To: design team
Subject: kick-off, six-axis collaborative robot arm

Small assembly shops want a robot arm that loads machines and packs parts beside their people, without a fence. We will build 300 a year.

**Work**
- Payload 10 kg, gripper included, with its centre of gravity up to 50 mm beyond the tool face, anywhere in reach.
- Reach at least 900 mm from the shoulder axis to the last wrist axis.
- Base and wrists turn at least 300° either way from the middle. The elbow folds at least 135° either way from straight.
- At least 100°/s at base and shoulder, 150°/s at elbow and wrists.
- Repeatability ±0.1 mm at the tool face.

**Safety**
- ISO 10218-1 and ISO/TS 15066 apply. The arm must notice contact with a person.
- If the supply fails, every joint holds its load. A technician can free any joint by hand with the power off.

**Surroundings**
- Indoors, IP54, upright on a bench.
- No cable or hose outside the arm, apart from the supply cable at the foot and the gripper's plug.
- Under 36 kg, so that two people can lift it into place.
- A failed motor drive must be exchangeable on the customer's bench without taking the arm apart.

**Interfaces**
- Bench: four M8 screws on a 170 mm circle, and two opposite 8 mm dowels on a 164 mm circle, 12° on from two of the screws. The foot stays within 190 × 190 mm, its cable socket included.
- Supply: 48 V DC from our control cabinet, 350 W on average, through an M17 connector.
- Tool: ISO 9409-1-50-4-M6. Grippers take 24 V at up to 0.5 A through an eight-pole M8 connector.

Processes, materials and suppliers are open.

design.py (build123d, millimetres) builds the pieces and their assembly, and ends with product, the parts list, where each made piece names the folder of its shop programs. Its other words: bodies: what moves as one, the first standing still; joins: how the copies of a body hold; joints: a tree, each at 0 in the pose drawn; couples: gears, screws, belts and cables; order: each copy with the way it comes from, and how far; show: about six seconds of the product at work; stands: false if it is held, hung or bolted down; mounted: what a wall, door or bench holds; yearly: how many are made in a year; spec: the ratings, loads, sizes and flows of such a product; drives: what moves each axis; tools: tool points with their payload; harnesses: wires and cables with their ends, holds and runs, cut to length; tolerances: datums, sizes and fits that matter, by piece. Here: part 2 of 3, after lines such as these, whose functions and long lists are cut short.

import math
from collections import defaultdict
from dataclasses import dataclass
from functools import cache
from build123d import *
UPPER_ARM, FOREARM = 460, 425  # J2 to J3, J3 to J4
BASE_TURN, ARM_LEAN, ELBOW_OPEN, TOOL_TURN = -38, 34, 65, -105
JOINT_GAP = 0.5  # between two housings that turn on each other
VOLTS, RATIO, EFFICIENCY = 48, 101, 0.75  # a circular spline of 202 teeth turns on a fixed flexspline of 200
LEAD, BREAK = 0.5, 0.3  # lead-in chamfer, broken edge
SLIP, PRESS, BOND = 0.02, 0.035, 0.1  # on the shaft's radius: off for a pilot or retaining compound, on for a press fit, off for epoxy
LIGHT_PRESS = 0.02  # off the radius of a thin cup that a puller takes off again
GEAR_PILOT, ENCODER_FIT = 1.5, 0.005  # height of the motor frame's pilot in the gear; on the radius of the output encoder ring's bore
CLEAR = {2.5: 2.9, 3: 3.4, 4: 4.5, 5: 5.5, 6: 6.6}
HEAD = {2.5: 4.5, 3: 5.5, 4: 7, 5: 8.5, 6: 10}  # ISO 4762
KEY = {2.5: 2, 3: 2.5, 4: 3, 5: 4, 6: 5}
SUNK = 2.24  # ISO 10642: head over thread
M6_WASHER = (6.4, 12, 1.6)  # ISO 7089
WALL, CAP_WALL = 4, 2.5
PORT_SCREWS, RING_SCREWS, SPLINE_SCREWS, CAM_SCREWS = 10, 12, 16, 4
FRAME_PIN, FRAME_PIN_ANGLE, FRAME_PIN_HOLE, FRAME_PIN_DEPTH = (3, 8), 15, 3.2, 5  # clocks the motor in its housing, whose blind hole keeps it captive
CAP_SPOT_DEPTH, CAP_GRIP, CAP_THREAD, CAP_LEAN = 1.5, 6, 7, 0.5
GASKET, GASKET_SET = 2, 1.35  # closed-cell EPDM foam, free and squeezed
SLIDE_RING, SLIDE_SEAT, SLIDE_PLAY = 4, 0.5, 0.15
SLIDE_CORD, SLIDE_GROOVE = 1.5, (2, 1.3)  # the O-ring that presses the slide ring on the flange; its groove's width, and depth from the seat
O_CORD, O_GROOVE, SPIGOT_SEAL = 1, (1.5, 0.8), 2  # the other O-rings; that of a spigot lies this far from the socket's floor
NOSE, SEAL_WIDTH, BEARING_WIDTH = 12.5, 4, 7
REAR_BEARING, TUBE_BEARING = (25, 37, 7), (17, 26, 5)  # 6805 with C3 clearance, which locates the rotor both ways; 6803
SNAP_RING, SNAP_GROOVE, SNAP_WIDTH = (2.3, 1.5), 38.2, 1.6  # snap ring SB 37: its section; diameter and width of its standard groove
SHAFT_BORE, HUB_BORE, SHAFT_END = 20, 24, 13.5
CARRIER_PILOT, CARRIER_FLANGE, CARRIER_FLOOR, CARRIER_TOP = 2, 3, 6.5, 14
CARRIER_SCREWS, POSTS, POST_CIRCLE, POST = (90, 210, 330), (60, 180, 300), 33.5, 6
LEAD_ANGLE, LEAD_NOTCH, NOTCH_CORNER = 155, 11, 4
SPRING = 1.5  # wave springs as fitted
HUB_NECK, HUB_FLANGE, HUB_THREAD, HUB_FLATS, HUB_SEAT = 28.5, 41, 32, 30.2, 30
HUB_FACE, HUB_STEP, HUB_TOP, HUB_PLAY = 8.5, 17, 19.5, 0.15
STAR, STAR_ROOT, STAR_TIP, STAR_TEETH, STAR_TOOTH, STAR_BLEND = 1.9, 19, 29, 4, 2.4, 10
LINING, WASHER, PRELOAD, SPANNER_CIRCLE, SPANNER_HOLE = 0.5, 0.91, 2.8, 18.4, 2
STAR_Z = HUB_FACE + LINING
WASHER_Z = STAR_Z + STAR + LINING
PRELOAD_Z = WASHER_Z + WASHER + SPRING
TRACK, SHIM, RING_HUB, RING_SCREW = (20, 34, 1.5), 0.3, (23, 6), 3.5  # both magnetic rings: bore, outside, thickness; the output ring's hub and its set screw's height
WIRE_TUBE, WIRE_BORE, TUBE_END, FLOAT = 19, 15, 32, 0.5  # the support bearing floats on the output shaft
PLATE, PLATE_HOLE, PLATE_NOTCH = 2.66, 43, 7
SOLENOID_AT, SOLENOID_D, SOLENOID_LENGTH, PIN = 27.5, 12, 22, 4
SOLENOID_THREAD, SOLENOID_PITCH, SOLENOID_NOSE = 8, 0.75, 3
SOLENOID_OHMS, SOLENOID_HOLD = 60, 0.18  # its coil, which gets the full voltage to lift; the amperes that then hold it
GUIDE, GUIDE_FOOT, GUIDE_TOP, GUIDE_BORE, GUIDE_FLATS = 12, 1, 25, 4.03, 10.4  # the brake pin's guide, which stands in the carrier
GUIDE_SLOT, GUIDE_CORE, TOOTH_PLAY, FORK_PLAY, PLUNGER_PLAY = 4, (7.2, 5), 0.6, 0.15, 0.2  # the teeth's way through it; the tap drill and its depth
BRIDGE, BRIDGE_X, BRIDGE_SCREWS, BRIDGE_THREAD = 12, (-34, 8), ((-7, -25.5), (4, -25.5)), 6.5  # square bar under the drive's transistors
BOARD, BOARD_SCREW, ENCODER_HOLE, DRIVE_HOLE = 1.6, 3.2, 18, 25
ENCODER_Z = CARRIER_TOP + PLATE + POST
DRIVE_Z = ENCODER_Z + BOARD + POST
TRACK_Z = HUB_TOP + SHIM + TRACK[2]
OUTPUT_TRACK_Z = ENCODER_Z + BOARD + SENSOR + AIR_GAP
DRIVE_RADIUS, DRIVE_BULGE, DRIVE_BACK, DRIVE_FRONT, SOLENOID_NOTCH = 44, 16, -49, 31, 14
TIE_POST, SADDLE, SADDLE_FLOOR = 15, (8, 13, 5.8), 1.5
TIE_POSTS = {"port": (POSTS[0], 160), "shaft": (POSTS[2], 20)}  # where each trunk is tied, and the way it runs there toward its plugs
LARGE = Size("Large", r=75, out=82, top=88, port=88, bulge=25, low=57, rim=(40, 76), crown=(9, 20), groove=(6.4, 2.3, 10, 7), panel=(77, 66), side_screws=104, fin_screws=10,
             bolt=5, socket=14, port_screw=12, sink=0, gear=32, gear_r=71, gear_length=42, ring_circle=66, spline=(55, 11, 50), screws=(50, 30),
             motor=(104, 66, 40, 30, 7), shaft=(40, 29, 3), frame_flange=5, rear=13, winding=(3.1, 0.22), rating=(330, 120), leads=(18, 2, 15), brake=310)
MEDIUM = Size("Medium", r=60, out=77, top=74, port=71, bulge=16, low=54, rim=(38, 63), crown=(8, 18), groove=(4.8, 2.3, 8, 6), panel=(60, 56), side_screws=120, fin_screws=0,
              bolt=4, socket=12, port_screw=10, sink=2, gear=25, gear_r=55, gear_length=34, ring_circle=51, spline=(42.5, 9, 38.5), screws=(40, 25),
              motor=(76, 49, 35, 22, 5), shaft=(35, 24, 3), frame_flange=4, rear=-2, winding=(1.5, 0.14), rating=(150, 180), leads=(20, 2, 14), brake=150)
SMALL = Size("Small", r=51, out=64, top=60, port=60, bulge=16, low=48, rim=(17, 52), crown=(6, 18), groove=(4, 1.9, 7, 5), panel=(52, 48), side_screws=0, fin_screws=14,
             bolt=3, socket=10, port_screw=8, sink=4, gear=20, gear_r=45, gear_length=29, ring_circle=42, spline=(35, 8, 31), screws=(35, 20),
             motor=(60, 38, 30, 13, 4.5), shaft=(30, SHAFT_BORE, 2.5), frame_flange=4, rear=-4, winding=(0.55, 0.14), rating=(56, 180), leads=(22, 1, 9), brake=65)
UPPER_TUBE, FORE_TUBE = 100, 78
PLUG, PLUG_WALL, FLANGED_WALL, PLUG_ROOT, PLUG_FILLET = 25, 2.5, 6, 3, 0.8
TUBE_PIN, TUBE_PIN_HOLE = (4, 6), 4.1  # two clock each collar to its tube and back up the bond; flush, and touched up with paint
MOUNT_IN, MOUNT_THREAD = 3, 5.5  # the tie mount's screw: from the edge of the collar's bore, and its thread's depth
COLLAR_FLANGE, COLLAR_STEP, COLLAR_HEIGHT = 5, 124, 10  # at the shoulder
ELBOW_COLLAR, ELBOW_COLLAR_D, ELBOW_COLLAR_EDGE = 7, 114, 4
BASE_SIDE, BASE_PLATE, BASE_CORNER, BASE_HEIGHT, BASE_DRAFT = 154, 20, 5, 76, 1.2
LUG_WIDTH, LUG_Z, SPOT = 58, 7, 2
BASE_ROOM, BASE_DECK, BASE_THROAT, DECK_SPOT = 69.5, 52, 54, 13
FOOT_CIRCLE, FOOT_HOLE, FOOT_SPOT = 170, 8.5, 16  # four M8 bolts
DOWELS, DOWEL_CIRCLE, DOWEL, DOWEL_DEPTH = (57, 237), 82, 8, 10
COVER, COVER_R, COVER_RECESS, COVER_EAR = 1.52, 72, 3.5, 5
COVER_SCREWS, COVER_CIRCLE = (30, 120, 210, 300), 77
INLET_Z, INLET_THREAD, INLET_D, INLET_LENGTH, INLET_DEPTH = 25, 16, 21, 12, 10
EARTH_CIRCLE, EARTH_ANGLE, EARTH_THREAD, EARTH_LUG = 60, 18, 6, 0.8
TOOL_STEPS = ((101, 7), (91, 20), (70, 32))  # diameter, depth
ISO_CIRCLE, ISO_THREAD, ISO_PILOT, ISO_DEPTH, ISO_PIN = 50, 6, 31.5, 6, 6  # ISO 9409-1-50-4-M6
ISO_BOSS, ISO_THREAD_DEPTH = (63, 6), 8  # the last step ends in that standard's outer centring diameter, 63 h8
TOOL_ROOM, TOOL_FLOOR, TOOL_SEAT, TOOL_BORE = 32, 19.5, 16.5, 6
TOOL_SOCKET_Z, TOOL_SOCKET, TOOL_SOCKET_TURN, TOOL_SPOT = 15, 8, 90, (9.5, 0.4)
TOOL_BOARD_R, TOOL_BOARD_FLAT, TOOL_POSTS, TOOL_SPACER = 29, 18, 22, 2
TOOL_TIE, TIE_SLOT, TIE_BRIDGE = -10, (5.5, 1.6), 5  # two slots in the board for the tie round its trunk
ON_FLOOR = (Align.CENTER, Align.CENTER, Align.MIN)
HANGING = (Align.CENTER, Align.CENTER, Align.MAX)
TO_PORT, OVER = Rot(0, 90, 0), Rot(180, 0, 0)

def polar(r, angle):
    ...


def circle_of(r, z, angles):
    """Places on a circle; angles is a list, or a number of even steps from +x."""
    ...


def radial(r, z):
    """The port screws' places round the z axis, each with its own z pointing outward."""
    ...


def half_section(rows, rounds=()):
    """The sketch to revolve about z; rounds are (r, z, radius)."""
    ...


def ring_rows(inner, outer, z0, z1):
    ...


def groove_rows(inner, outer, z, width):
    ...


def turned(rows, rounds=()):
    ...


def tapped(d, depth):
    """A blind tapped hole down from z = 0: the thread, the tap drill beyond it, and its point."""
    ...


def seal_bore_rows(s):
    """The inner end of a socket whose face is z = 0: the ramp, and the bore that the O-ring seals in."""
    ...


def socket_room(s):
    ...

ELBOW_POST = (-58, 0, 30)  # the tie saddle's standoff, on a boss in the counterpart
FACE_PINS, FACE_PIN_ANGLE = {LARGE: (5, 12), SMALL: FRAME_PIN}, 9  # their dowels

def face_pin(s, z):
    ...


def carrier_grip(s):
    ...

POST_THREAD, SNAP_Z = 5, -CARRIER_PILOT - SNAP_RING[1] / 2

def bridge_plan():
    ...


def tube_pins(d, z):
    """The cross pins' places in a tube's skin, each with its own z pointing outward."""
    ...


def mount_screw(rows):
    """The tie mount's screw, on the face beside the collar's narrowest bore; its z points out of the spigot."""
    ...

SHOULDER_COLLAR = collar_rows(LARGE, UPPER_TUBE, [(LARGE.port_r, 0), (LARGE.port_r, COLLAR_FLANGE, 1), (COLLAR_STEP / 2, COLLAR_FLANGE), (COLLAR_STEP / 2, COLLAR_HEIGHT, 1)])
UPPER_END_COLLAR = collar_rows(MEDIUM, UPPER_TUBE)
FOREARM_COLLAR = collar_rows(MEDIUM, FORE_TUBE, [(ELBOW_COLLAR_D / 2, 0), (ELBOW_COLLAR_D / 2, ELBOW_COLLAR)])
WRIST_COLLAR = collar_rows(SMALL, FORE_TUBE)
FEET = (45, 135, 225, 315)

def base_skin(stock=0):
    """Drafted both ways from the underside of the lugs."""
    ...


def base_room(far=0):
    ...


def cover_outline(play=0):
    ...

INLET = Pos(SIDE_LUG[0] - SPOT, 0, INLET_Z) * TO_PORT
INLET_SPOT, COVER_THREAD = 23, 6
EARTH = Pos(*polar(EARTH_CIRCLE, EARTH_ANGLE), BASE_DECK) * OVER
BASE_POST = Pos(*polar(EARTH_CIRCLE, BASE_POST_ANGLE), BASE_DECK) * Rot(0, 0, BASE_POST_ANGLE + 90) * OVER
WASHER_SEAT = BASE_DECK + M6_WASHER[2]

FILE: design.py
def make_base():
    floor = BASE_HEIGHT - LARGE.socket
    with BuildPart() as piece:
        add(base_skin())
        add(base_room(), mode=Mode.SUBTRACT)
        with Locations((0, 0, BASE_HEIGHT)):
            add(socket_room(LARGE), mode=Mode.SUBTRACT)
        extrude(cover_outline(LEAD), COVER_RECESS, mode=Mode.SUBTRACT)
        Cylinder(COVER_R, COVER_RECESS + GASKET_SET, align=ON_FLOOR, mode=Mode.SUBTRACT)
        with Locations(face_pin(LARGE, floor)):
            Cylinder(FACE_PINS[LARGE][0] / 2, FACE_PINS[LARGE][1] / 2, align=HANGING, mode=Mode.SUBTRACT)
        with Locations(circle_of(LARGE.face_circle, WASHER_SEAT, PORT_SCREWS)):
            Cylinder(CLEAR[6] / 2, floor - WASHER_SEAT, align=ON_FLOOR, mode=Mode.SUBTRACT)
            Cylinder(DECK_SPOT / 2, 3 * SPOT, align=HANGING, mode=Mode.SUBTRACT)
        with Locations(BASE_POST):
            Cylinder(FOOT_SPOT / 2, 2 * SPOT, align=ON_FLOOR, mode=Mode.SUBTRACT)
            add(tapped(3, CAP_THREAD), mode=Mode.SUBTRACT)
        with Locations(circle_of(FOOT_CIRCLE / 2, BASE_PLATE, FEET)):
            CounterBoreHole(FOOT_HOLE / 2, FOOT_SPOT / 2, SPOT)
        with Locations(circle_of(DOWEL_CIRCLE, 0, DOWELS)):
            Cylinder(DOWEL / 2, DOWEL_DEPTH, align=ON_FLOOR, mode=Mode.SUBTRACT)
        with Locations([at * Rot(180, 0, 0) for at in circle_of(COVER_CIRCLE, COVER_RECESS, COVER_SCREWS)]):
            add(tapped(3, COVER_THREAD), mode=Mode.SUBTRACT)
        with Locations(EARTH):
            Cylinder(FOOT_SPOT / 2, 2 * SPOT, align=ON_FLOOR, mode=Mode.SUBTRACT)
            add(tapped(4, EARTH_THREAD), mode=Mode.SUBTRACT)
        with Locations(INLET):  # M16 x 1.5
            Cylinder(INLET_SPOT / 2, 2 * SPOT, align=ON_FLOOR, mode=Mode.SUBTRACT)
            Cylinder(INLET_THREAD / 2, 12, align=HANGING, mode=Mode.SUBTRACT)
    return piece.part


def make_base_cover():
    with BuildPart() as piece:
        extrude(cover_outline(), COVER)
        with Locations(circle_of(COVER_CIRCLE, COVER, COVER_SCREWS)):
            Hole(CLEAR[3] / 2)
    return piece.part


def make_base_gasket():
    return turned(ring_rows(COVER_R - WALL, COVER_R - BREAK, 0, GASKET))


# ================================================================ tool flange
def tool_flange_rows():
    (d1, z1), (d2, z2), (d3, z3) = TOOL_STEPS
    boss, shoulder = ISO_BOSS[0] / 2, ISO_BOSS[1] - z3
    return [(0, ISO_DEPTH - z3), (ISO_PILOT / 2, ISO_DEPTH - z3), (ISO_PILOT / 2, -z3, LEAD), (boss, -z3, LEAD), (boss, shoulder), (d3 / 2, shoulder, LEAD),
            (d3 / 2, -z2), (d2 / 2, -z2, LEAD), (d2 / 2, -z1 - 2), (d1 / 2, -z1), (d1 / 2, 0, LEAD),
            (SMALL.spigot, 0, LEAD), *seal_bore_rows(SMALL), (TOOL_ROOM, -SMALL.socket, BREAK), (TOOL_ROOM, -TOOL_FLOOR), (0, -TOOL_FLOOR)]


TOOL_FACE = -TOOL_STEPS[2][1]
TOOL_PORT = Rot(0, 0, TOOL_SOCKET_TURN) * Pos(TOOL_STEPS[1][0] / 2 - TOOL_SPOT[1], 0, -TOOL_SOCKET_Z) * TO_PORT
TOOL_POST_THREAD = 5.5


def make_tool_flange():
    with BuildPart() as piece:
        revolve(half_section(tool_flange_rows()), Axis.Z)
        with Locations([at * Rot(180, 0, 0) for at in circle_of(SMALL.face_circle, -TOOL_STEPS[1][1], PORT_SCREWS)]):
            CounterBoreHole(CLEAR[3] / 2, TOOL_BORE / 2, TOOL_STEPS[1][1] - TOOL_SEAT)
        with Locations([at * Rot(180, 0, 0) for at in circle_of(ISO_CIRCLE / 2, TOOL_FACE, FEET)]):
            add(tapped(ISO_THREAD, ISO_THREAD_DEPTH), mode=Mode.SUBTRACT)
        with Locations((0, ISO_CIRCLE / 2, TOOL_FACE)):
            Cylinder(ISO_PIN / 2, ISO_DEPTH + 1, align=ON_FLOOR, mode=Mode.SUBTRACT)
        with Locations(face_pin(SMALL, -SMALL.socket)):
            Cylinder(FACE_PINS[SMALL][0] / 2, FACE_PINS[SMALL][1] / 2, align=HANGING, mode=Mode.SUBTRACT)
        with Locations(circle_of(TOOL_POSTS, -TOOL_FLOOR, 2)):
            add(tapped(3, TOOL_POST_THREAD), mode=Mode.SUBTRACT)
        with Locations(TOOL_PORT):  # M8 x 0.5, with a spot face for the socket's seal
            Cylinder(TOOL_SPOT[0] / 2, SPOT, align=ON_FLOOR, mode=Mode.SUBTRACT)
            Cylinder(TOOL_SOCKET / 2, TOOL_STEPS[1][0] / 2 - TOOL_ROOM + 1, align=HANGING, mode=Mode.SUBTRACT)
    return piece.part


def make_tool_board():
    with BuildPart() as piece:
        with BuildSketch():
            Circle(TOOL_BOARD_R)
            split(bisect_by=Plane.XZ.offset(-TOOL_BOARD_FLAT))
            with Locations([(side * TIE_BRIDGE / 2, TOOL_TIE) for side in (1, -1)]):
                SlotOverall(*TIE_SLOT, rotation=90, mode=Mode.SUBTRACT)
        extrude(amount=BOARD)
        with Locations(circle_of(TOOL_POSTS, BOARD, 2)):
            Hole(BOARD_SCREW / 2)
    return piece.part


# ================================================================ bought: hat-type strain wave unit (z = 0 is its output face)
def o_groove(bore, z):
    middle = (bore + O_CORD) / 2
    return half_section(ring_rows(middle - O_GROOVE[0] / 2, middle + O_GROOVE[0] / 2, z - O_GROOVE[1], z + O_GROOVE[1]))


def make_circular_spline(s):
    r, height, circle = s.spline
    with BuildPart() as piece:
        revolve(half_section([(s.cup_r + 0.5, 0), (r - 0.01, 0, LEAD), (r - 0.01, height), (s.cup_r + 0.5, height)]), Axis.Z)
        revolve(o_groove(s.o_rings[0], 0), Axis.Z, mode=Mode.SUBTRACT)
        with Locations(circle_of(circle, 0, SPLINE_SCREWS)):
            Hole(CLEAR[s.bolt] / 2)
    return piece.part


def raceway(s, play):
    middle = (s.spline[1] + s.gear_length - 3) / 2
    return [(s.race + play, middle - 2.5), (s.race + play + 2.5, middle), (s.race + play, middle + 2.5)]


def spline_thread(s):
    return s.screws[1] - s.web - s.spline[1] + 1.5


def make_roller_inner_ring(s):
    z0, z1 = s.spline[1], s.gear_length - 4
    with BuildPart() as piece:
        revolve(half_section([(s.cup_r + 1.5, z0), (s.race, z0), *raceway(s, 0), (s.race, z1), (s.cup_r + 1.5, z1)]), Axis.Z)
        with Locations(circle_of(s.spline[2], z0, SPLINE_SCREWS)):
            Cylinder(s.bolt / 2, spline_thread(s), align=ON_FLOOR, mode=Mode.SUBTRACT)
    return piece.part


def make_roller_outer_ring(s):
    z0, z1 = s.spline[1] + 1, s.gear_length - 3
    with BuildPart() as piece:
        revolve(half_section([(s.gear_r - 0.01, z0, BREAK), (s.race + SLIP, z0), *raceway(s, SLIP), (s.race + SLIP, z1), (s.gear_r - 0.01, z1)]), Axis.Z)
        with Locations(circle_of(s.ring_circle, z0, RING_SCREWS)):
            Hole(CLEAR[s.bolt] / 2)
    return piece.part


def make_flexspline(s):
    inner, outer, z, recess = s.cup_r - 0.4, s.cup_r + 0.4, s.gear_length, GEAR_PILOT + 0.7
    with BuildPart() as piece:
        revolve(half_section([(inner, 1), (outer, 1), (outer, z - 3), (s.gear_r - 0.01, z - 3), (s.gear_r - 0.01, z, BREAK),
                              (s.race, z, BREAK), (s.race, z - recess), (inner, z - recess)]), Axis.Z)
        revolve(o_groove(s.o_rings[1], z), Axis.Z, mode=Mode.SUBTRACT)
        with Locations(circle_of(s.ring_circle, z, RING_SCREWS)):
            Hole(CLEAR[s.bolt] / 2)
    return piece.part


CAM_WEB = 3


def make_wave_generator(s):
    """The cam with its flexible ball bearing."""
    outer, seat, journal = s.cup_r - 0.45, s.cam_z + s.out, s.shaft[0] / 2
    with BuildPart() as piece:
        revolve(half_section([(journal + 1, 1.5), (outer - 5, 1.5), (outer - 5, 2.5), (outer - 1.5, 2.5), (outer - 1.5, 1.5), (outer, 1.5), (outer, seat + 2), (journal, seat + 2, BREAK),
                              (journal, seat), (SHAFT_BORE / 2, seat), (SHAFT_BORE / 2, seat - CAM_WEB), (journal + 1, seat - CAM_WEB)]), Axis.Z)
        with Locations(circle_of(s.cam_circle, seat, CAM_SCREWS)):
            Hole(CLEAR[s.shaft[2]] / 2)
    return piece.part


# ================================================================ bought: motor, bearings, seals, brake and encoder parts
def make_stator(s):
    outer, inner, stack, head = s.motor[0] / 2 - SLIP, s.motor[1] / 2 + 0.5, s.motor[3], s.motor[4]
    rows = [(inner, 0), (inner + 1, 0), (inner + 1, -head), (outer - 2, -head), (outer - 2, 0), (outer, 0, LEAD), (outer, stack),
            (outer - 2, stack), (outer - 2, stack + head), (inner + 1, stack + head), (inner + 1, stack), (inner, stack)]
    return turned(rows, [(r, z, 1.5) for r in (inner + 1, outer - 2) for z in (-head, stack + head)])


def make_rotor(s):
    return turned([(s.motor[2] / 2, 0, LEAD), (s.motor[1] / 2, 0), (s.motor[1] / 2, s.motor[3] + 1), (s.motor[2] / 2, s.motor[3] + 1)])


def ball_track(bore, outside, width, play=0):
    r = bore / 2 + 0.16 * (outside - bore) + play
    return [(r, 0), (r, width / 2 - 0.6), (r - 0.6, width / 2), (r, width / 2 + 0.6), (r, width)]


def make_bearing_inner(bore, outside, width):
    return turned([(bore / 2, 0, BREAK), *ball_track(bore, outside, width), (bore / 2, width, BREAK)])


def make_bearing_outer(bore, outside, width):
    return turned([(outside / 2, 0, BREAK), *ball_track(bore, outside, width, SLIP), (outside / 2, width, BREAK)])


def make_lip_seal(s):
    r = s.shaft[0] / 2
    return turned([(r + 2.7, 0), (r + 3.5, 0, BREAK), (r + 3.5, SEAL_WIDTH), (r + 0.8, SEAL_WIDTH), (r, 1.2), (r, 0.6), (r + 0.7, 0.6), (r + 1.4, SEAL_WIDTH - 0.9), (r + 2.7, SEAL_WIDTH - 0.9)])


def make_o_ring(bore, cord=O_CORD):
    with BuildPart() as piece:
        Torus((bore + cord) / 2, cord / 2)
    return piece.part


def make_wave_spring(bore, outside):
    return turned(ring_rows(bore / 2, outside / 2, 0, SPRING))


def make_snap_ring():
    with BuildPart() as piece:
        revolve(half_section(groove_rows(SNAP_GROOVE / 2 - SNAP_RING[0], SNAP_GROOVE / 2, SNAP_Z, SNAP_RING[1])), Axis.Z, 335)
    return piece.part


def make_brake_lining():
    return turned(ring_rows(HUB_THREAD / 2 + BREAK, STAR_ROOT, 0, LINING))


def make_encoder_shim():
    """Peeled to the height from the hub up to the standoffs, which sets the motor sensor's air gap within 0.05."""
    return turned(ring_rows(TUBE_BEARING[1] / 2, HUB_SEAT / 2 - BOND, HUB_TOP, HUB_TOP + SHIM))


def make_motor_encoder_ring():
    """A steel cup with the tracks on its face; its skirt stands proud of the hub's thread for a puller."""
    bore, outside, seat, skirt, ceiling = TRACK[0] / 2, TRACK[1] / 2, HUB_SEAT / 2 - LIGHT_PRESS, HUB_STEP + SHIM, HUB_TOP + SHIM
    return turned([(seat, skirt, BREAK), (outside, skirt), (outside, TRACK_Z), (bore, TRACK_Z), (bore, ceiling), (seat, ceiling)])


SET_SCREW, SET_SCREW_LENGTH = Pos(RING_HUB[0] / 2, 0, RING_SCREW) * TO_PORT, (RING_HUB[0] - TUBE_BEARING[0]) / 2


def make_output_encoder_ring():
    """z = 0 is its tracks. It is laid on a feeler strip on its sensor, and the set screw is tightened."""
    bore, outside, (hub, height) = TUBE_BEARING[0] / 2 + ENCODER_FIT, TRACK[1] / 2, RING_HUB
    with BuildPart() as piece:
        revolve(half_section([(bore, 0, BREAK), (outside, 0), (outside, TRACK[2]), (hub / 2, TRACK[2]), (hub / 2, height), (bore, height)]), Axis.Z)
        with Locations(SET_SCREW):
            Cylinder(1.5, SET_SCREW_LENGTH + 1, align=HANGING, mode=Mode.SUBTRACT)
    return piece.part


ARMATURE, STROKE = (2.8, 8, 19), 2.5  # radius, foot and top when lifted
TAIL, KNOB = 2, (6, 2.5)


def make_solenoid():
    """z = 0 lies on the pin's guide. The plunger has more play here than it can take up in the guide."""
    nose, body, (pin, room, tail) = SOLENOID_THREAD / 2, SOLENOID_D / 2, (r + PLUNGER_PLAY for r in (PIN / 2, ARMATURE[0], TAIL / 2))
    with BuildPart() as piece:
        revolve(half_section([(pin, -SOLENOID_NOSE), (nose, -SOLENOID_NOSE, BREAK), (nose, 0), (body, 0), (body, SOLENOID_LENGTH, LEAD), (tail, SOLENOID_LENGTH),
                              (tail, ARMATURE[2]), (room, ARMATURE[2]), (room, ARMATURE[1] - STROKE), (pin, ARMATURE[1] - STROKE)]), Axis.Z)
    return piece.part


def make_brake_pin():
    """The solenoid's plunger, drawn lifted; without current its spring drives its square tip down between the teeth. With the cap off, a pull on its knob frees the joint."""
    tip, (r, foot, top), knob = STAR_Z + STROKE - GUIDE_TOP, ARMATURE, SOLENOID_LENGTH + STROKE + 2
    return turned([(0, tip), (PIN / 2, tip), (PIN / 2, foot), (r, foot), (r, top), (TAIL / 2, top), (TAIL / 2, knob), (KNOB[0] / 2, knob), (KNOB[0] / 2, knob + KNOB[1], LEAD), (0, knob + KNOB[1])])


def make_gap_pad():
    with BuildPart() as piece:
        extrude(bridge_plan(), DRIVE_Z - CARRIER_TOP - PLATE - BRIDGE)
    return piece.part


def make_standoff(length):
    with BuildPart() as piece:
        with BuildSketch():
            RegularPolygon(2.5, 6, major_radius=False)
        extrude(amount=length)
        Cylinder(1.5, POST, align=HANGING)
        with Locations((0, 0, length)):
            Hole(1.5, POST - 1)
    return piece.part


def make_inlet():
    """M17 receptacle for the controller's cable."""
    return turned([(0, -INLET_DEPTH), (INLET_THREAD / 2, -INLET_DEPTH, LEAD), (INLET_THREAD / 2, 0), (INLET_D / 2, 0), (INLET_D / 2, INLET_LENGTH, 1), (7.5, INLET_LENGTH), (7.5, 2), (0, 2)])


TOOL_SOCKET_LENGTH, COUPLING = 12, (2, 9)  # the coupling thread's ends


def make_tool_socket():
    """IEC 61076-2-104, eight pins: the plug's nut runs on M8 x 1."""
    r, (collar, end) = TOOL_SOCKET / 2, COUPLING
    with BuildPart() as piece:
        revolve(half_section([(0, -TOOL_SOCKET_LENGTH), (r, -TOOL_SOCKET_LENGTH, BREAK), (r, 0), (4.5, 0), (4.5, collar), (r, collar), (r, end, LEAD), (2.9, end), (2.9, collar), (0, collar)]), Axis.Z)
        with Locations(circle_of(1.7, collar, 7) + [Pos(0, 0, collar)]):
            Cylinder(0.3, 5, align=ON_FLOOR)
    return piece.part


def make_cable_bush():
    """Ribbed push-in bush; keeps the wires off the edges of the output shaft. z = 0 is the shaft's end."""
    r = WIRE_BORE / 2
    return turned([(r - 1, -5, BREAK), (r + SLIP, -5, BREAK), (r + SLIP, 0), (r + 0.8, 0), (r + 0.8, 1.5), (r - 1, 1.5)], [(r - 1, 1.5, 1.4)])


MOUNT_WIDTH, MOUNT_HEIGHT, TONGUE, TIE_WAY = 8, 7, (10, 2), 3.2


def make_tie_mount():
    """Right-angle mount. The screw goes through its foot along x; the wires run beside it on a tongue, whose notches keep the tie."""
    with BuildPart() as piece:
        with Locations((SADDLE_FLOOR, 0, MOUNT_HEIGHT)):
            Box(SADDLE_FLOOR, MOUNT_WIDTH, MOUNT_HEIGHT + MOUNT_IN, align=(Align.MAX, Align.CENTER, Align.MAX))
            Box(SADDLE_FLOOR + TONGUE[0], MOUNT_WIDTH, TONGUE[1], align=(Align.MAX, Align.CENTER, Align.MAX))
        with Locations([(-TONGUE[0] / 2, side * MOUNT_WIDTH / 2, MOUNT_HEIGHT) for side in (1, -1)]):
            Box(TIE_WAY, 2, TONGUE[1], align=HANGING, mode=Mode.SUBTRACT)
        with Locations(TO_PORT):
            Hole(BOARD_SCREW / 2)
    return piece.part


def make_tie_saddle():
    """The wires run along x; the tie passes over the screw's head."""
    with BuildPart() as piece:
        Box(*SADDLE, align=ON_FLOOR)
        with Locations((0, 0, SADDLE[2])):
            CounterBoreHole(BOARD_SCREW / 2, 3, SADDLE[2] - SADDLE_FLOOR)
        with Locations((0, 0, SADDLE[2] - 1)):
            Box(TIE_WAY, SADDLE[1], 1.5, align=HANGING, mode=Mode.SUBTRACT)
    return piece.part


def make_dowel(d, length):
    return turned([(0, 0), (d / 2, 0, 0.1 * d), (d / 2, length, 0.1 * d), (0, length)])


def make_spacer():
    return turned(ring_rows(BOARD_SCREW / 2, 3, 0, TOOL_SPACER))


def make_washer(bore, outside, thickness):
    return turned(ring_rows(bore / 2, outside / 2, 0, thickness))


def screw(d, length, head, key, depth):
    with BuildPart() as piece:
        revolve(half_section([(0, -length), (d / 2, -length, 0.1 * d), *head, (0, head[-1][1])]), Axis.Z)
        with BuildSketch(Plane.XY.offset(head[-1][1])):
            RegularPolygon(key / 2, 6, major_radius=False)
        extrude(amount=-depth, mode=Mode.SUBTRACT)
    return piece.part


def make_cap_screw(d, length):
    return screw(d, length, [(d / 2, 0), (HEAD[d] / 2, 0), (HEAD[d] / 2, d, 0.1 * d)], KEY[d], 0.55 * d)


def make_sunk_screw(d, length):
    return screw(d, length, [(d / 2, (1 - SUNK) * d / 2), (SUNK * d / 2, 0)], (d + 1) / 2, 0.44 * d)


def make_set_screw():
    return screw(3, SET_SCREW_LENGTH, [(1.5, 0)], 1.5, 1.2)


def make_button_screw(length):
    return screw(3, length, [(1.5, 0), (2.85, 0), (2.85, 0.25), (2.6, 0.66), (1.9, 1.25), (1.3, 1.65)], 2, 1)


# ================================================================ where each copy sits, what holds it, and the order of assembly
places, bodies, joins = defaultdict(list), defaultdict(list, base=[]), []
joints, couples, drives, modules = [], [], [], []
LOCKED = ", thread lock"


def put(piece, body, *spots):
    """Enters copies of a piece, and gives their names."""
    names = [f"{piece}-{len(places[piece]) + k + 1}" for k in range(len(spots))]
    places[piece] += spots
    bodies[body] += names
    return names


def point(frame, x=0, y=0, z=0):
    return [round(v, 4) for v in (frame * Pos(x, y, z)).position]


def way(frame, x=0, y=0, z=1):
    return [round(v, 7) for v in (frame * Pos(x, y, z)).position - frame.position]


def step(names, side, travel):
    return {"put": names, "from": side, "travel": travel}


def join(first, second, how):
    joins.append([first[0], second[0], how])


def press_dowel(size, body, at, into, travel=15):
    """A dowel from z = 0 of its place upward, pressed in from above."""
    dowel = put(f"Dowel {size[0]}x{size[1]}", body, at)
    join(dowel, into, "press")
    return step(dowel, way(at), travel)


def sprung_in(names):
    return {"put": names, "in_place": "opened"}


def close_cap(s, frame, body):
    up = way(frame)
    return [step(put(f"{s.name} gasket", body, frame * s.rim_place()), up, 60), step(put(f"{s.name} cap", body, frame), up, 60),
            step(put("Button screw M3x12", body, *[frame * Pos(x, y, z + CAP_GRIP) for x, y, z in s.cap_screws()]), up, 50)]


def screw_port(s, face, body, casting):
    """Ten radial screws through a socket's wall; the band is stretched over their heads."""
    steps = [step(put(f"Port screw M{s.bolt}x{s.port_screw}" + LOCKED, body, face * at), way(face * at), 14) for at in radial(s.head_r, -s.screw_depth)]
    rubber = put(f"{s.name} band", body, face)
    join(rubber, casting, "press")
    return steps + [sprung_in(rubber)]  # parked on the port beforehand, and now drawn over the screws


def port_face(s, frame):
    return frame * TO_PORT * Pos(0, 0, s.port)

def module(axis, s, frame, output, case, link, travel):
    """One servo joint, built aside. frame places its housing on the body case, output its flange on the body link."""
    n, rotor, pin, up, down = s.name, f"{axis} rotor", f"{axis} brake pin", way(frame), way(frame, z=-1)
    rear, gear, flange_at = frame * Pos(0, 0, s.rear), frame * Pos(0, 0, -s.out), output * Pos(0, 0, -s.out)
    lifted = lambda z: rear * Pos(0, 0, z)

    casting = put(f"{n} housing", case, frame)
    motor = put(f"{n} motor frame", case, frame)
    seal = put(f"{n} lip seal", case, frame * Pos(0, 0, s.gear_back - NOSE + 1))
    front = put(f"{n} front bearing outer", case, frame * Pos(0, 0, s.bearing_z)) + put(f"{n} front bearing inner", rotor, frame * Pos(0, 0, s.bearing_z))
    back = put("Rear bearing outer", case, lifted(-CARRIER_PILOT)) + put("Rear bearing inner", rotor, lifted(-CARRIER_PILOT))
    support = put("Support bearing outer", rotor, lifted(HUB_TOP - TUBE_BEARING[2])) + put("Support bearing inner", link, lifted(HUB_TOP - TUBE_BEARING[2]))
    stator = put(f"{n} stator", case, frame * Pos(0, 0, s.stack_z))
    magnets = put(f"{n} rotor", rotor, frame * Pos(0, 0, s.stack_z))
    shaft = put(f"{n} motor shaft", rotor, frame)
    carrier = put(f"{n} bearing carrier", case, rear)
    hub, washer = put("Brake hub", rotor, rear), put("Pressure washer", rotor, lifted(WASHER_Z))
    cam, cup = put(f"{n} wave generator", rotor, gear), put(f"{n} flexspline", case, gear)
    spline = put(f"{n} circular spline", link, flange_at)
    rollers = put(f"{n} crossed roller bearing outer", case, gear) + put(f"{n} crossed roller bearing inner", link, flange_at)
    flange, tube = put(f"{n} output flange", link, flange_at), put(f"{n} output shaft", link, output)
    slide, slide_o_ring = put(f"{n} slide ring", case, gear), put(f"O-ring {s.slide_o_ring}x{SLIDE_CORD}", case, gear * Pos(0, 0, SLIDE_RING / 2))
    star, linings = put("Brake star", rotor, lifted(STAR_Z)), put("Brake lining", rotor, lifted(HUB_FACE), lifted(STAR_Z + STAR))
    tracks = put("Motor encoder ring", rotor, rear), put("Output encoder ring", link, lifted(OUTPUT_TRACK_Z))
    deck, board_top = lifted(CARRIER_TOP + PLATE), lifted(DRIVE_Z + BOARD)
    guide, coil_at = put("Brake pin guide", case, rear * Pos(SOLENOID_AT, 0, 0)), rear * Pos(SOLENOID_AT, 0, GUIDE_TOP)
    solenoid = put("Brake solenoid", case, coil_at) + put("Brake pin", pin, coil_at)
    bridge, pad = put("Heat bridge", case, deck), put("Thermal gap pad", case, deck * Pos(0, 0, BRIDGE))
    reader, driver = put("Encoder board", case, lifted(ENCODER_Z + BOARD) * OVER), put("Wrist drive board" if s is SMALL else "Drive board", case, lifted(DRIVE_Z))
    bushes = put("Cable bush", link, flange_at * Pos(0, 0, -s.web) * OVER), put("Cable bush", link, output * Pos(0, 0, s.rear + TUBE_END))
    tie_at = [board_top * Pos(*polar(POST_CIRCLE, angle), TIE_POST) * Rot(0, 0, turn) for angle, turn in TIE_POSTS.values()]
    saddles = put("Tie saddle", case, *tie_at)

    for pair in ((seal, motor), (front[1:], shaft), (back[1:], shaft)):
        join(*pair, "press")  # the seal's jacket is oversize and the journals are k5; both are drawn at nominal size
    for pair in ((back, carrier), (carrier, motor), (hub, shaft), (tracks[0], hub), (slide_o_ring, casting), (slide_o_ring, slide), (bushes[0], tube), (bushes[1], tube)):
        join(*pair, "press")
    for pair in ((stator, motor), (magnets, shaft), (guide, carrier), (support, hub), (tube, flange)):
        join(*pair, "glue")  # retaining compound
    for pair in ((linings, hub), (linings[1:], washer), (pad, bridge)):
        join(*pair, "glue")

    steps = [
        {"group": f"{axis} shaft", "steps": [{"put": shaft}, step(magnets, up, 60), step(front, down, 45)]},
        {"group": f"{axis} carrier", "steps": [{"put": carrier}, step(back, down, 15), sprung_in(put("Snap ring", case, rear))]},
        {"group": f"{axis} washer", "steps": [{"put": washer}, step(linings[1:], down, 5)]},
        {"group": f"{axis} motor", "steps": [
            {"put": motor}, press_dowel(FRAME_PIN, case, frame * Pos(*polar(s.ring_circle, FRAME_PIN_ANGLE), s.gear_back + BREAK), motor, 60),
            step(seal, up, 70), step(put(f"{n} bearing wave spring", case, frame * Pos(0, 0, s.bearing_z - SPRING)), up, 70),
            step([f"@{axis} shaft"], up, 100), step(stator, up, 70), step([f"@{axis} carrier"], up, 25),
            step(put(f"Screw M3x{20 if s is SMALL else 8}" + LOCKED, case, *[rear * at for at in circle_of(s.frame_circle, carrier_grip(s), CARRIER_SCREWS)]), up, 25),
            step(hub, up, 15), step(linings[:1], up, 15), step(star, up, 15), step([f"@{axis} washer"], up, 15),
            step(put(f"{n} brake wave spring", rotor, lifted(WASHER_Z + WASHER)), up, 15), step(put("Preload ring", rotor, lifted(PRELOAD_Z)), up, 10)]},
        {"group": f"{axis} output", "steps": [{"put": flange}, step(tube, up, 20), sprung_in(put(f"O-ring {s.o_rings[2]}x1", link, flange_at * Pos(0, 0, s.seal_z - JOINT_GAP)))]},
        {"group": f"{axis} seal", "steps": [{"put": slide}, sprung_in(slide_o_ring)]},
        {"group": f"{axis} plate", "steps": [
            {"put": put("Brake plate", case, lifted(CARRIER_TOP))}, step(bridge, up, 15),
            step(put("Button screw M3x8" + LOCKED, case, *[rear * Pos(x, y, CARRIER_TOP) * OVER for x, y in BRIDGE_SCREWS]), down, 15), step(pad, up, 10)]},
        {"group": f"{axis} module", "steps": [
            {"put": casting}, step([f"@{axis} motor"], down, 130),
            step(put(f"O-ring {s.o_rings[1]}x1", case, gear * Pos(0, 0, s.gear_length - O_GROOVE[1] / 2)), down, 60),
            step(cup + cam + spline + rollers, down, 60),
            step(put(f"Screw M{s.shaft[2]}x8" + LOCKED, rotor, *[frame * at * OVER for at in circle_of(s.cam_circle, s.cam_z - CAM_WEB, CAM_SCREWS)]), down, 20),
            step(put(f"Screw M{s.bolt}x{s.screws[0]}" + LOCKED, case, *[gear * at * OVER for at in circle_of(s.ring_circle, s.spline[1] + 1, RING_SCREWS)]), down, 70),
            step(put(f"O-ring {s.o_rings[0]}x1", link, flange_at * Pos(0, 0, O_GROOVE[1] / 2)), down, 10),
            step([f"@{axis} seal"], down, 10), step([f"@{axis} output"], down, 140),
            step(put(f"Screw M{s.bolt}x{s.screws[1]}" + LOCKED, link, *[flange_at * at * OVER for at in circle_of(s.spline[2], -s.web, SPLINE_SCREWS)]), down, 40),
            step(support, up, 70), step(guide, up, 70), step([f"@{axis} plate"], up, 70), step(put("Standoff", case, *[deck * at for at in circle_of(POST_CIRCLE, 0, POSTS)]), up, 70),
            step(put("Encoder shim", rotor, rear), up, 70), step(tracks[0], up, 70), step(reader, up, 70),
            step(put("Standoff", case, *[rear * at for at in circle_of(POST_CIRCLE, ENCODER_Z + BOARD, POSTS)]), up, 70),
            step(tracks[1], up, 70), step(put("Set screw M3x3" + LOCKED, link, lifted(OUTPUT_TRACK_Z) * SET_SCREW), way(frame, 1, 0, 0), 10),
            step(bushes[0], down, 15), step(bushes[1], up, 70), step(solenoid, up, 70), step(driver, up, 70),
            step(put("Tall standoff", case, *[at * Pos(0, 0, -TIE_POST) for at in tie_at]), up, 70), step(saddles, up, 50),
            step(put("Button screw M3x6" + LOCKED, case, board_top * Pos(*polar(POST_CIRCLE, POSTS[1])), *[at * Pos(0, 0, SADDLE_FLOOR) for at in tie_at]), up, 70)]},
    ]

    # At the base and the shoulder the output flange stands and the housing turns on it.
    on, moves, sense = (link, case, -1) if s is LARGE else (case, link, 1)
    joints.append({"name": axis, "type": "hinge", "on": on, "moves": moves, "at": point(gear), "axis": up, "range": travel})
    joints.append({"name": rotor, "type": "hinge", "on": case, "moves": rotor, "at": point(frame), "axis": up})
    joints.append({"name": pin, "type": "slide", "on": case, "moves": pin, "at": point(coil_at), "axis": up, "range": [-STROKE, 0], "holds_by": solenoid})  # by its current alone
    couples.append({"follows": rotor, "drive": axis, "ratio": RATIO * sense, "between": cam + spline, "unit": True})
    drives.append({"joint": axis, "by": stator + magnets, "rated": s.rated, "peak": s.rating[0], "speed": s.rating[1], "brake": True})
    modules.append(dict(axis=axis, size=s, frame=frame, output=output, driver=driver[0], reader=reader[0], stator=stator[0], solenoid=solenoid[0],
                        saddles=dict(zip(TIE_POSTS, saddles)), last=steps[-1]["steps"][-1]["put"][0]))
    return steps, casting


def screw_saddle(body, at, standoff, height):
    """A tie saddle on a standoff in a casting: its name, and the steps that fit it."""
    post, saddle = put(standoff, body, at), put("Tie saddle", body, at * Pos(0, 0, height))
    fixing = put("Button screw M3x6" + LOCKED, body, at * Pos(0, 0, height + SADDLE_FLOOR))
    return saddle[0], [step(names, way(at), 60) for names in (post, saddle, fixing)]


def link_tube(name, body, tube, d, near, far, start):
    """A tube bonded onto its two collars, and pinned while the epoxy is wet; near and far are (piece, its rows, size of module, housing's frame)."""
    faces = [port_face(s, frame) for _, _, s, frame in (near, far)]
    first, pipe, second = put(near[0], body, faces[0]), put(tube, body, faces[0] * Pos(0, 0, start)), put(far[0], body, faces[1])
    steps = [{"put": first}, step(pipe, way(faces[0]), 40), step(second, way(faces[0]), 40)]
    for (_, rows, s, _), wall, face, z in zip((near, far), (first, second), faces, (start, 0)):
        join(pipe, wall, "glue")
        seat = face * mount_screw(rows)
        steps += [press_dowel(TUBE_PIN, body, face * at * Pos(0, 0, -TUBE_PIN[1]), wall) for at in tube_pins(d, z + PLUG / 2)]
        steps += [sprung_in(put(f"O-ring {s.o_rings[2]}x1", body, face * Pos(0, 0, s.seal_z))), step(put("Tie mount", body, seat * OVER * TO_PORT), way(seat), 25),
                  step(put("Button screw M3x6" + LOCKED, body, seat * Pos(0, 0, SADDLE_FLOOR)), way(seat), 25)]
    return {"group": name, "steps": steps}


def next_wrist(output):
    return output * Pos(0, 0, -SMALL.out - JOINT_GAP - SMALL.port) * Rot(0, -90, 0)


def either_way(angle):
    """A full turn either way, from a pose that stands at this angle. A drive that may turn further than 180 stores which of its two turns it is on."""
    return [-360 - angle, 360 - angle]


WRIST_TURN = ARM_LEAN - ELBOW_OPEN - 90
OUT_1 = Pos(0, 0, BASE_HEIGHT + JOINT_GAP + LARGE.out)
J1 = OUT_1 * Rot(0, 0, BASE_TURN)
OUT_2 = port_face(LARGE, J1) * Pos(0, 0, JOINT_GAP + LARGE.out)
J2 = OUT_2 * Rot(0, 0, 180 + ARM_LEAN)
J3 = J2 * Pos(UPPER_ARM, 0, 0) * Rot(0, 0, 180)
OUT_3 = J3 * Rot(0, 0, -ELBOW_OPEN)
ELBOW = OUT_3 * Pos(0, 0, -2 * MEDIUM.out - JOINT_GAP) * OVER
J4 = ELBOW * Pos(FOREARM, 0, 0) * Rot(0, 0, 180)
OUT_4 = J4 * Rot(0, 0, WRIST_TURN)
J5 = next_wrist(OUT_4)
OUT_5 = J5 * Rot(0, 0, -90)
J6 = next_wrist(OUT_5)
OUT_6 = J6 * Rot(0, 0, TOOL_TURN)
TOOL = OUT_6 * Pos(0, 0, -SMALL.out - JOINT_GAP)
UP, DOWN = [0, 0, 1], [0, 0, -1]

base = put("Base", "base", Pos())
build_1, case_1 = module("base turn", LARGE, J1, OUT_1, "shoulder link", "base", either_way(BASE_TURN))
build_2, case_2 = module("shoulder", LARGE, J2, OUT_2, "upper arm", "shoulder link", either_way(ARM_LEAN))
build_3, case_3 = module("elbow", MEDIUM, J3, OUT_3, "upper arm", "forearm", either_way(180 - ELBOW_OPEN))  # the joint's own range; the controller stops it 140 from straight, as the wrist meets the shoulder at 150 to 160
build_4, case_4 = module("wrist 1", SMALL, J4, OUT_4, "forearm", "wrist 1 link", either_way(WRIST_TURN))
build_5, case_5 = module("wrist 2", SMALL, J5, OUT_5, "wrist 1 link", "wrist 2 link", either_way(-90))
build_6, case_6 = module("wrist 3", SMALL, J6, OUT_6, "wrist 2 link", "tool end", either_way(0))
counterpart, tool_flange = put("Elbow counterpart", "forearm", ELBOW), put("Tool flange", "tool end", TOOL)
base_saddle, fit_base_saddle = screw_saddle("base", BASE_POST, "Tall standoff", TIE_POST)
elbow_saddle, fit_elbow_saddle = screw_saddle("forearm", ELBOW * Pos(ELBOW_POST) * Rot(0, 0, 90), "Standoff", POST)
upper_tube = link_tube("upper tube", "upper arm", "Upper tube", UPPER_TUBE, ("Shoulder collar", SHOULDER_COLLAR, LARGE, J2), ("Upper end collar", UPPER_END_COLLAR, MEDIUM, J3), COLLAR_HEIGHT)
fore_tube = link_tube("forearm tube", "forearm", "Forearm tube", FORE_TUBE, ("Forearm collar", FOREARM_COLLAR, MEDIUM, ELBOW), ("Wrist collar", WRIST_COLLAR, SMALL, J4), ELBOW_COLLAR)
under_deck = [at * OVER for at in circle_of(LARGE.face_circle, WASHER_SEAT, PORT_SCREWS)]
base_screws = put("Screw M6x20" + LOCKED, "base", *[at * Pos(0, 0, M6_WASHER[2]) for at in under_deck])
earth_screw = put("Screw M4x6" + LOCKED, "base", EARTH * Pos(0, 0, EARTH_LUG))

order = [
    *build_1, *build_2, *build_3, *build_4, *build_5, *build_6, upper_tube, fore_tube,
    {"group": "tool flange", "steps": [
        {"put": tool_flange}, press_dowel(FACE_PINS[SMALL], "tool end", TOOL * face_pin(SMALL, -SMALL.socket - FACE_PINS[SMALL][1] / 2), tool_flange),
        step(put("Tool socket", "tool end", TOOL * TOOL_PORT), way(TOOL * TOOL_PORT), 20),
        step(put("Board spacer", "tool end", *[TOOL * at for at in circle_of(TOOL_POSTS, -TOOL_FLOOR, 2)]), UP, 25),
        step(put("Tool board", "tool end", TOOL * Pos(0, 0, TOOL_SPACER - TOOL_FLOOR)), UP, 25),
        step(put("Screw M3x8" + LOCKED, "tool end", *[TOOL * at for at in circle_of(TOOL_POSTS, TOOL_SPACER + BOARD - TOOL_FLOOR, 2)]), UP, 30)]},
    {"put": base}, *fit_base_saddle,
    press_dowel(FACE_PINS[LARGE], "base", face_pin(LARGE, BASE_HEIGHT - LARGE.socket - FACE_PINS[LARGE][1] / 2), base, 25), step(["@base turn module"], UP, 30),
    step(put("Washer M6", "base", *under_deck), DOWN, 80), step(base_screws, DOWN, 80), step(put("Inlet socket", "base", INLET), [1, 0, 0], 20), step(earth_screw, DOWN, 60),
    step(["@shoulder module"], way(J2), 30), *screw_port(LARGE, port_face(LARGE, J1), "shoulder link", case_1),
    step(["@upper tube"], way(J2, 1, 0, 0), 30), *screw_port(LARGE, port_face(LARGE, J2), "upper arm", case_2),
    step(["@elbow module"], way(J2, 1, 0, 0), 30), *screw_port(MEDIUM, port_face(MEDIUM, J3), "upper arm", case_3),
    step(counterpart, way(ELBOW), 30), *screw_port(MEDIUM, ELBOW * OVER * Pos(0, 0, MEDIUM.out), "forearm", counterpart),
    *fit_elbow_saddle,
    step(["@forearm tube"], way(ELBOW, 1, 0, 0), 30), *screw_port(MEDIUM, port_face(MEDIUM, ELBOW), "forearm", counterpart),
    step(["@wrist 1 module"], way(ELBOW, 1, 0, 0), 30), *screw_port(SMALL, port_face(SMALL, J4), "forearm", case_4),
    step(["@wrist 2 module"], way(J4, z=-1), 30), *screw_port(SMALL, port_face(SMALL, J5), "wrist 1 link", case_5),
    step(["@wrist 3 module"], way(J5, z=-1), 30), *screw_port(SMALL, port_face(SMALL, J6), "wrist 2 link", case_6),
    step(["@tool flange"], DOWN, 30),
    step(put("Screw M3x12" + LOCKED, "tool end", *[TOOL * at * OVER for at in circle_of(SMALL.face_circle, -TOOL_SEAT, PORT_SCREWS)]), DOWN, 30),
    step(put("Base gasket", "base", Pos(0, 0, COVER_RECESS + GASKET_SET - GASKET)), DOWN, 10), step(put("Base cover", "base", Pos(0, 0, COVER_RECESS - COVER)), DOWN, 10),
    step(put("Button screw M3x6" + LOCKED, "base", *[at * OVER for at in circle_of(COVER_CIRCLE, COVER_RECESS - COVER, COVER_SCREWS)]), DOWN, 15),
    *close_cap(LARGE, J1, "shoulder link"), *close_cap(LARGE, J2, "upper arm"), *close_cap(MEDIUM, J3, "upper arm"), *close_cap(MEDIUM, ELBOW, "forearm"),
    *close_cap(SMALL, J4, "forearm"), *close_cap(SMALL, J5, "wrist 1 link"), *close_cap(SMALL, J6, "wrist 2 link"),
]

# ================================================================ wiring
# +48V, the motors' rail: the cabinet's 600 W supply with its braking resistor, 12 A without end and 30 A for 5 s, behind a contactor and a slow 12 A fuse.
#   The mean draw is 350 W. Shoulder and elbow lifting 10 kg together at full speed take 23 A, and no lift lasts over 1.5 s.
#   Trunks of two AWG20 a pole (14 A), soldered into the cups of XT30 plugs (15 A, 30 A at peak), carry it as far as wrist 1. Each wrist board passes it on
#   through a slow 6.3 A fuse, on two AWG24 a pole (8 A) in one AWG22-18 crimp, and feeds its tool plug J8 through a 1 A fuse, on AWG26.
# +48V_SAFE: a small supply of its own, through the cabinet's safety relay and a 1 A fuse; 0.3 A (1.05 A while a pin lifts), in the bus leads beside the CAN pair. It alone feeds the brake solenoids and
#   the gate drivers, and no motor can feed it back. The stop button has the drives brake to rest, then cuts it and opens the contactor: all bridges
#   turn off and all pins drop, whatever a controller does. The cabinet cuts it at once if a drive falls silent or finds its brake switch shorted.
# +12V 20 mA for the gate drivers, from +48V_SAFE; +5V 0.3 A and +3V3 0.2 A, from +48V: made on each drive board.
# +24V 0.6 A, switched and limited, and +3V3 50 mA: a converter each on the tool board.
# Each motor: the bridge of its drive board, motor leads to J3, which has two pins a phase (20 A at peak).
# Each brake solenoid: that board's switch, brake leads to J4; 0.8 A for 0.1 s to lift, one joint after another, then chopped to hold.
# Both encoders of a joint: the encoder board, encoder jumper to J5. Tool inputs and outputs: tool board J2, tool leads.
# PE: earth lead from the inlet socket to the base.
# Trunks and bus leads are thin, fine-stranded torsion wire in PTFE, and come finished: their plugs pass the bushes, and the inlet's pass its hole. They lie loose and dry in
#   the hollow shafts, cut to one length, without twist at the middle of the range, and are tied to screwed mounts on both sides of each joint, so that no plug is pulled or twisted.
#   AWG20, 24 and 26 bear 2550, 3440 and 3950 degrees a metre each way: a full turn takes 141, 105 and 91 mm along the axis.
POWER_NETS, BUS_NETS, TOOL_TRUNK_NETS = ("GND", "+48V"), ("+48V_SAFE", "CANH", "CANL"), ("+48V_TOOL", "GND", "CANH", "CANL")
MAIN_FUSE, WRIST_FUSE = 12, 6.3
ENCODER_NETS = ("+5V", "GND", "SCK", "MOSI", "MISO", "CS_MOTOR", "CS_OUTPUT", "GND")
TOOL_NETS = ("AI0", "AI1", "IN0", "IN1", "+24V", "OUT0", "OUT1", "GND")
COLOURS = ("white", "brown", "green", "yellow", "grey", "pink", "blue", "red")  # DIN 47100
LOOP_Z = 57  # the crown of the loops over the drive board's plugs
TRUNK_SIDE, BUS_SIDE = (-2, 1.9), (2.6, 1.3)  # where each lies on a tie's mount: across, and above it
TRUNK_LOOP, BUS_LOOP = 36, 25  # from a saddle to the plug beside it
harnesses = []


def harness(name, after, first, second, via, wires, holds=None, **run):
    """wires: net, pin at the first end, pin at the second, size and colour, amps."""
    harnesses.append({"name": name, "after": after, "ends": {"a": first, "b": second}, "holds": holds or {}, "runs": [{"via": ["a", *via, "b"], **run}],
                      "wires": [[net, f"a.{i}", f"b.{j}", kind, amps] for net, i, j, kind, amps in wires]})


def plug(m, ref, **more):
    return {"board": m["driver"], "ref": ref, **more}


def behind(m, *spots):
    """Points of a module, up from its motor frame's rear face."""
    return [point(m["frame"], x, y, z + m["size"].rear) for x, y, z in spots]


def through_shaft(m, aside):
    """From the output's side through the hollow shaft, and over to its saddle."""
    s = m["size"]
    return [point(m["frame"], aside, 0, -s.out - s.web), *behind(m, (aside, 0, TUBE_END), (aside - 3, 0, LOOP_Z - 11), (aside - 6, -14, LOOP_Z - 1), (2, aside - 30, LOOP_Z - 1))]


def to_port(m, aside):
    """From the other saddle down past the boards' flat edge."""
    return behind(m, (32, 21 - aside, LOOP_Z - 3), (40, 9 - aside, LOOP_Z - 16), (m["size"].port - 18, 3 - aside, 20))


def tie(mount, side):
    piece, number = mount.rsplit("-", 1)
    at = places[piece][int(number) - 1]
    return {"tie": mount, "at": point(at, 0, side[0], side[1] + (SADDLE[2] if piece == "Tie saddle" else MOUNT_HEIGHT)), "along": way(at, 1, 0, 0)}


def lay(name, after, first, second, path, lengths, wires, side, **run):
    """path: points, and the mounts that it is tied to; lengths: the free length up to each tie, and from the last; wires: net, pin, size and colour, amps."""
    lengths, holds = list(lengths), {}
    via = [lengths.pop(0)]
    for spot in path(side[0]):
        if isinstance(spot, str):
            near = second if holds else first  # a saddle's tie is closed when the plug beside it goes in
            holds[f"t{len(holds) + 1}"] = tie(spot, side) | ({"after": near["after"]} if "saddle" in spot and "after" in near else {})
        via += [f"t{len(holds)}", lengths.pop(0)] if isinstance(spot, str) else [spot]
    harness(name, after, first, second, via, [(net, pin, pin, kind, amps) for net, pin, kind, amps in wires], holds, **run)


def trunk(name, after, first, second, path, tied, loops, bus_loops, fused=False, **run):
    """The supply wires and, beside them, the bus lead; first and second hold an end for each. tied: the lengths of both from tie to tie; loops: those to the plugs."""
    gauge, amps, plus = (24, WRIST_FUSE, "+48V_ON>+48V") if fused else (20, MAIN_FUSE, "+48V")
    supply = [(net, pin, f"AWG{gauge} PTFE flex {colour}", amps / 2) for net, pin, colour in (("GND", 1, "black"), (plus, 2, "red")) for _ in range(2)]
    bus = [(net, pin, f"AWG26 PTFE flex {colour}", load) for net, pin, colour, load in zip(BUS_NETS, (1, 2, 3), ("orange", "yellow", "green"), (0.3, 0.05, 0.05))]
    lay(f"{name} trunk", after, first[0], second[0], path, [loops[0], *tied, *loops[1:]], supply, TRUNK_SIDE, **run)
    lay(f"{name} bus lead", after, first[1], second[1], path, [bus_loops[0], *tied, *bus_loops[1:]], bus, BUS_SIDE, cover="twisted")


def shaft_plugs(m):
    return plug(m, "J1", keyed="tied length"), plug(m, "J6", keyed="tied length")


def port_plugs(m, **more):
    return plug(m, "J2", keyed="tied length", **more), plug(m, "J7", keyed="tied length", **more)


def inline(piece, at, sense, mates=None, **more):
    """Two plugs, one above the other, whose wires leave along the place's x."""
    return [{"by": kind, "on": piece[0], "at": point(at, z=z), "out": way(at, sense, 0, 0), "row": way(at), **({"mates": f"{mates} {name}.b"} if mates else {}), **more}
            for kind, name, z in (("XT30", "trunk", -7), ("JST SM 3", "bus lead", 7))]


for m in modules:
    s, name, last = m["size"], m["axis"].capitalize(), m["last"]
    (gauge, leads, _), length = s.leads, {LARGE: 120, MEDIUM: 115, SMALL: 125}[s]
    side, z, notch = DRIVE_BACK - 5, s.stack_z + s.motor[3] + s.motor[4] / 2, m["frame"] * Rot(0, 0, LEAD_ANGLE)
    harness(f"{name} motor leads", m["stator"], {"on": m["stator"], "by": "lead", "at": point(notch, s.motor[0] / 2 - 2, 0, z), "out": way(notch, 1, 0, 0), "row": way(notch, 0, -1, 0)},
            plug(m, "J3", after=last), [length, point(notch, s.frame_r + 2, 0, z + 1), point(notch, max(s.frame_r + 7, 52), 0, s.rear + 10), *behind(m, (side, 5, 40), (-34, 3, LOOP_Z))],
            [(net, leads * k + j + 1, 2 * k + j + 1, f"AWG{gauge} silicone {colour}", s.amps / leads)
             for k, (net, colour) in enumerate((("U", "brown"), ("V", "black"), ("W", "grey"))) for j in range(leads)])
    coil = {"on": m["solenoid"], "by": "lead", "at": behind(m, (SOLENOID_AT - SOLENOID_D / 2 + 1.2, 0, GUIDE_TOP + SOLENOID_LENGTH))[0], "out": way(m["frame"]), "row": way(m["frame"], 0, 1, 0)}
    harness(f"{name} brake leads", last, coil, plug(m, "J4"), [24, *behind(m, (19.5, 0, LOOP_Z - 4))], [("+48V_SAFE", 1, 1, "AWG26 PTFE orange", SOLENOID_HOLD), ("BRAKE", 2, 2, "AWG26 PTFE blue", SOLENOID_HOLD)])
    harness(f"{name} encoder jumper", last, plug(m, "J5"), {"board": m["reader"], "ref": "J1"}, [22, *behind(m, (DRIVE_FRONT + 8, 14.5, DRIVE_Z - POST / 2))],
            [(net, k + 1, 8 - k, f"AWG30 silicone {COLOURS[k]}", 0.1) for k, net in enumerate(ENCODER_NETS)])  # the same either way round

m1, m2, m3, m4, m5, m6 = modules
by_shaft = lambda m, aside: [*through_shaft(m, aside), m["saddles"]["shaft"]]
by_port = lambda m, aside: [m["saddles"]["port"], *to_port(m, aside)]
by_tube = lambda m, aside: by_port(m, aside)[:-1]
inlet = {"on": "Inlet socket-1", "by": "solder", "out": [-1, 0, 0], "row": [0, 1, 0]}
BASE_PAIR, ELBOW_PAIR = Pos(0, BASE_ROOM - 3.9, INLET_Z), ELBOW * Pos(-10, MEDIUM.r - WALL - 2.9, 10)  # plug pairs under the base's cover and the elbow's second cap
trunk("Inlet", "Inlet socket-1", [{**inlet, "at": point(INLET, x, 0, -INLET_DEPTH), "pitch": 4} for x in (4, 0)], inline(base, BASE_PAIR, 1), lambda a: [[45, 25, INLET_Z + 2 * a]], [], [90], [90])
trunk("Base", "@base turn module", inline(base, BASE_PAIR, -1, "Inlet", after=earth_screw[0]), shaft_plugs(m1),
      lambda a: [[-48, 32, INLET_Z], base_saddle, [-32, -44, INLET_Z - 4], [a - 5, -24, INLET_Z - 4], [a, 0, INLET_Z + 20], *by_shaft(m1, a)], [335], [105, TRUNK_LOOP], [105, BUS_LOOP])
trunk("Shoulder", "@shoulder module", port_plugs(m1), shaft_plugs(m2), lambda a: by_port(m1, a) + by_shaft(m2, a), [330], [TRUNK_LOOP] * 2, [BUS_LOOP] * 2)
trunk("Upper arm", upper_tube["steps"][-1]["put"][0], port_plugs(m2, after="@upper tube"), port_plugs(m3, after="@elbow module"),
      lambda a: [*by_tube(m2, a), "Tie mount-1", "Tie mount-2", *by_tube(m3, a)[::-1]], [90, 315, 62], [TRUNK_LOOP] * 2, [BUS_LOOP] * 2, cover="ties")
trunk("Elbow", fit_elbow_saddle[-1]["put"][0], shaft_plugs(m3), inline(counterpart, ELBOW_PAIR, -1),
      lambda a: [*by_shaft(m3, a)[::-1], point(ELBOW, 0, 0, -10), point(ELBOW, -12, -16, 28), point(ELBOW, -42, -24, 42), elbow_saddle, point(ELBOW, -48, 32, 26)], [355], [TRUNK_LOOP, 90], [BUS_LOOP, 80])
trunk("Forearm", fore_tube["steps"][-1]["put"][0], inline(counterpart, ELBOW_PAIR, 1, "Elbow", after="@forearm tube"), port_plugs(m4, after="@wrist 1 module"),
      lambda a: ["Tie mount-3", "Tie mount-4", *by_tube(m4, a)[::-1]], [305, 60], [95, TRUNK_LOOP], [90, BUS_LOOP], cover="ties")
for name, near, far in (("Wrist 1", m4, m5), ("Wrist 2", m5, m6)):
    trunk(name, f"@{far['axis']} module", shaft_plugs(near), port_plugs(far), lambda a: (by_port(far, a) + by_shaft(near, a))[::-1], [255], [BUS_LOOP, 33], [BUS_LOOP] * 2, fused=True)
harness("Tool trunk", "@tool flange", plug(m6, "J8"), {"board": "Tool board-1", "ref": "J1", "after": "Tool board-1"}, [30, "t1", 190, *through_shaft(m6, 0)[::-1], "t2", 7],
        [(net, k + 1, k + 1, f"AWG26 PTFE flex {colour}", 0.4 if k < 2 else 0.05) for k, (net, colour) in enumerate(zip(TOOL_TRUNK_NETS, ("red", "black", "yellow", "green")))],
        {"t1": tie(m6["saddles"]["shaft"], (0, BUS_SIDE[1])),
         "t2": {"tie": "Tool board-1", "at": point(TOOL, 0, TOOL_TIE, TOOL_SPACER + BOARD + BUS_SIDE[1] - TOOL_FLOOR), "along": way(TOOL, 0, 1, 0), "after": "Tool board-1"}})
harness("Earth lead", "Inlet socket-1", {**inlet, "at": point(INLET, -5, 0, -INLET_DEPTH)}, {"on": "Base-1", "by": "ring M4", "at": point(EARTH), "out": [*polar(-1, EARTH_ANGLE), 0], "row": DOWN},
        [60, [36, 4, INLET_Z + 12]], [("PE", 1, 1, "AWG18 silicone green-yellow", 0)])
harness("Tool leads", "Tool board-1", {"on": "Tool socket-1", "by": "lead", "at": point(TOOL * TOOL_PORT, z=-TOOL_SOCKET_LENGTH), "out": way(TOOL * TOOL_PORT, z=-1), "row": way(TOOL, 1, 0, 0)},
        {"board": "Tool board-1", "ref": "J2", "fitted_in_place": True}, [16], [(net, k + 1, k + 1, f"AWG28 PTFE {COLOURS[k]}", 0.6 if k > 3 else 0.01) for k, net in enumerate(TOOL_NETS)])

# ================================================================ the list of pieces
BLACK, WHITE, TURQUOISE, ALLOY = "#101012 gloss paint", "#eeeeec paint", "#8fe8e0 plastic", "aluminium 6061-T6"
pieces = {}


def made(name, material, finish, **more):
    pieces[name] = {"folder": name.lower().replace(" ", "_"), "material": material, "finish": finish, **more}


def bought(name, what, grams, material="steel", finish="steel", **more):
    pieces[name] = {"bought": what, "grams": round(grams, 1), "material": material, "finish": finish, **more}


def thread(male, d, pitch, z0, z1, x=0, y=0):
    return {"male": male, "d": d, "pitch": pitch, "from": [x, y, z0], "to": [x, y, z1]}
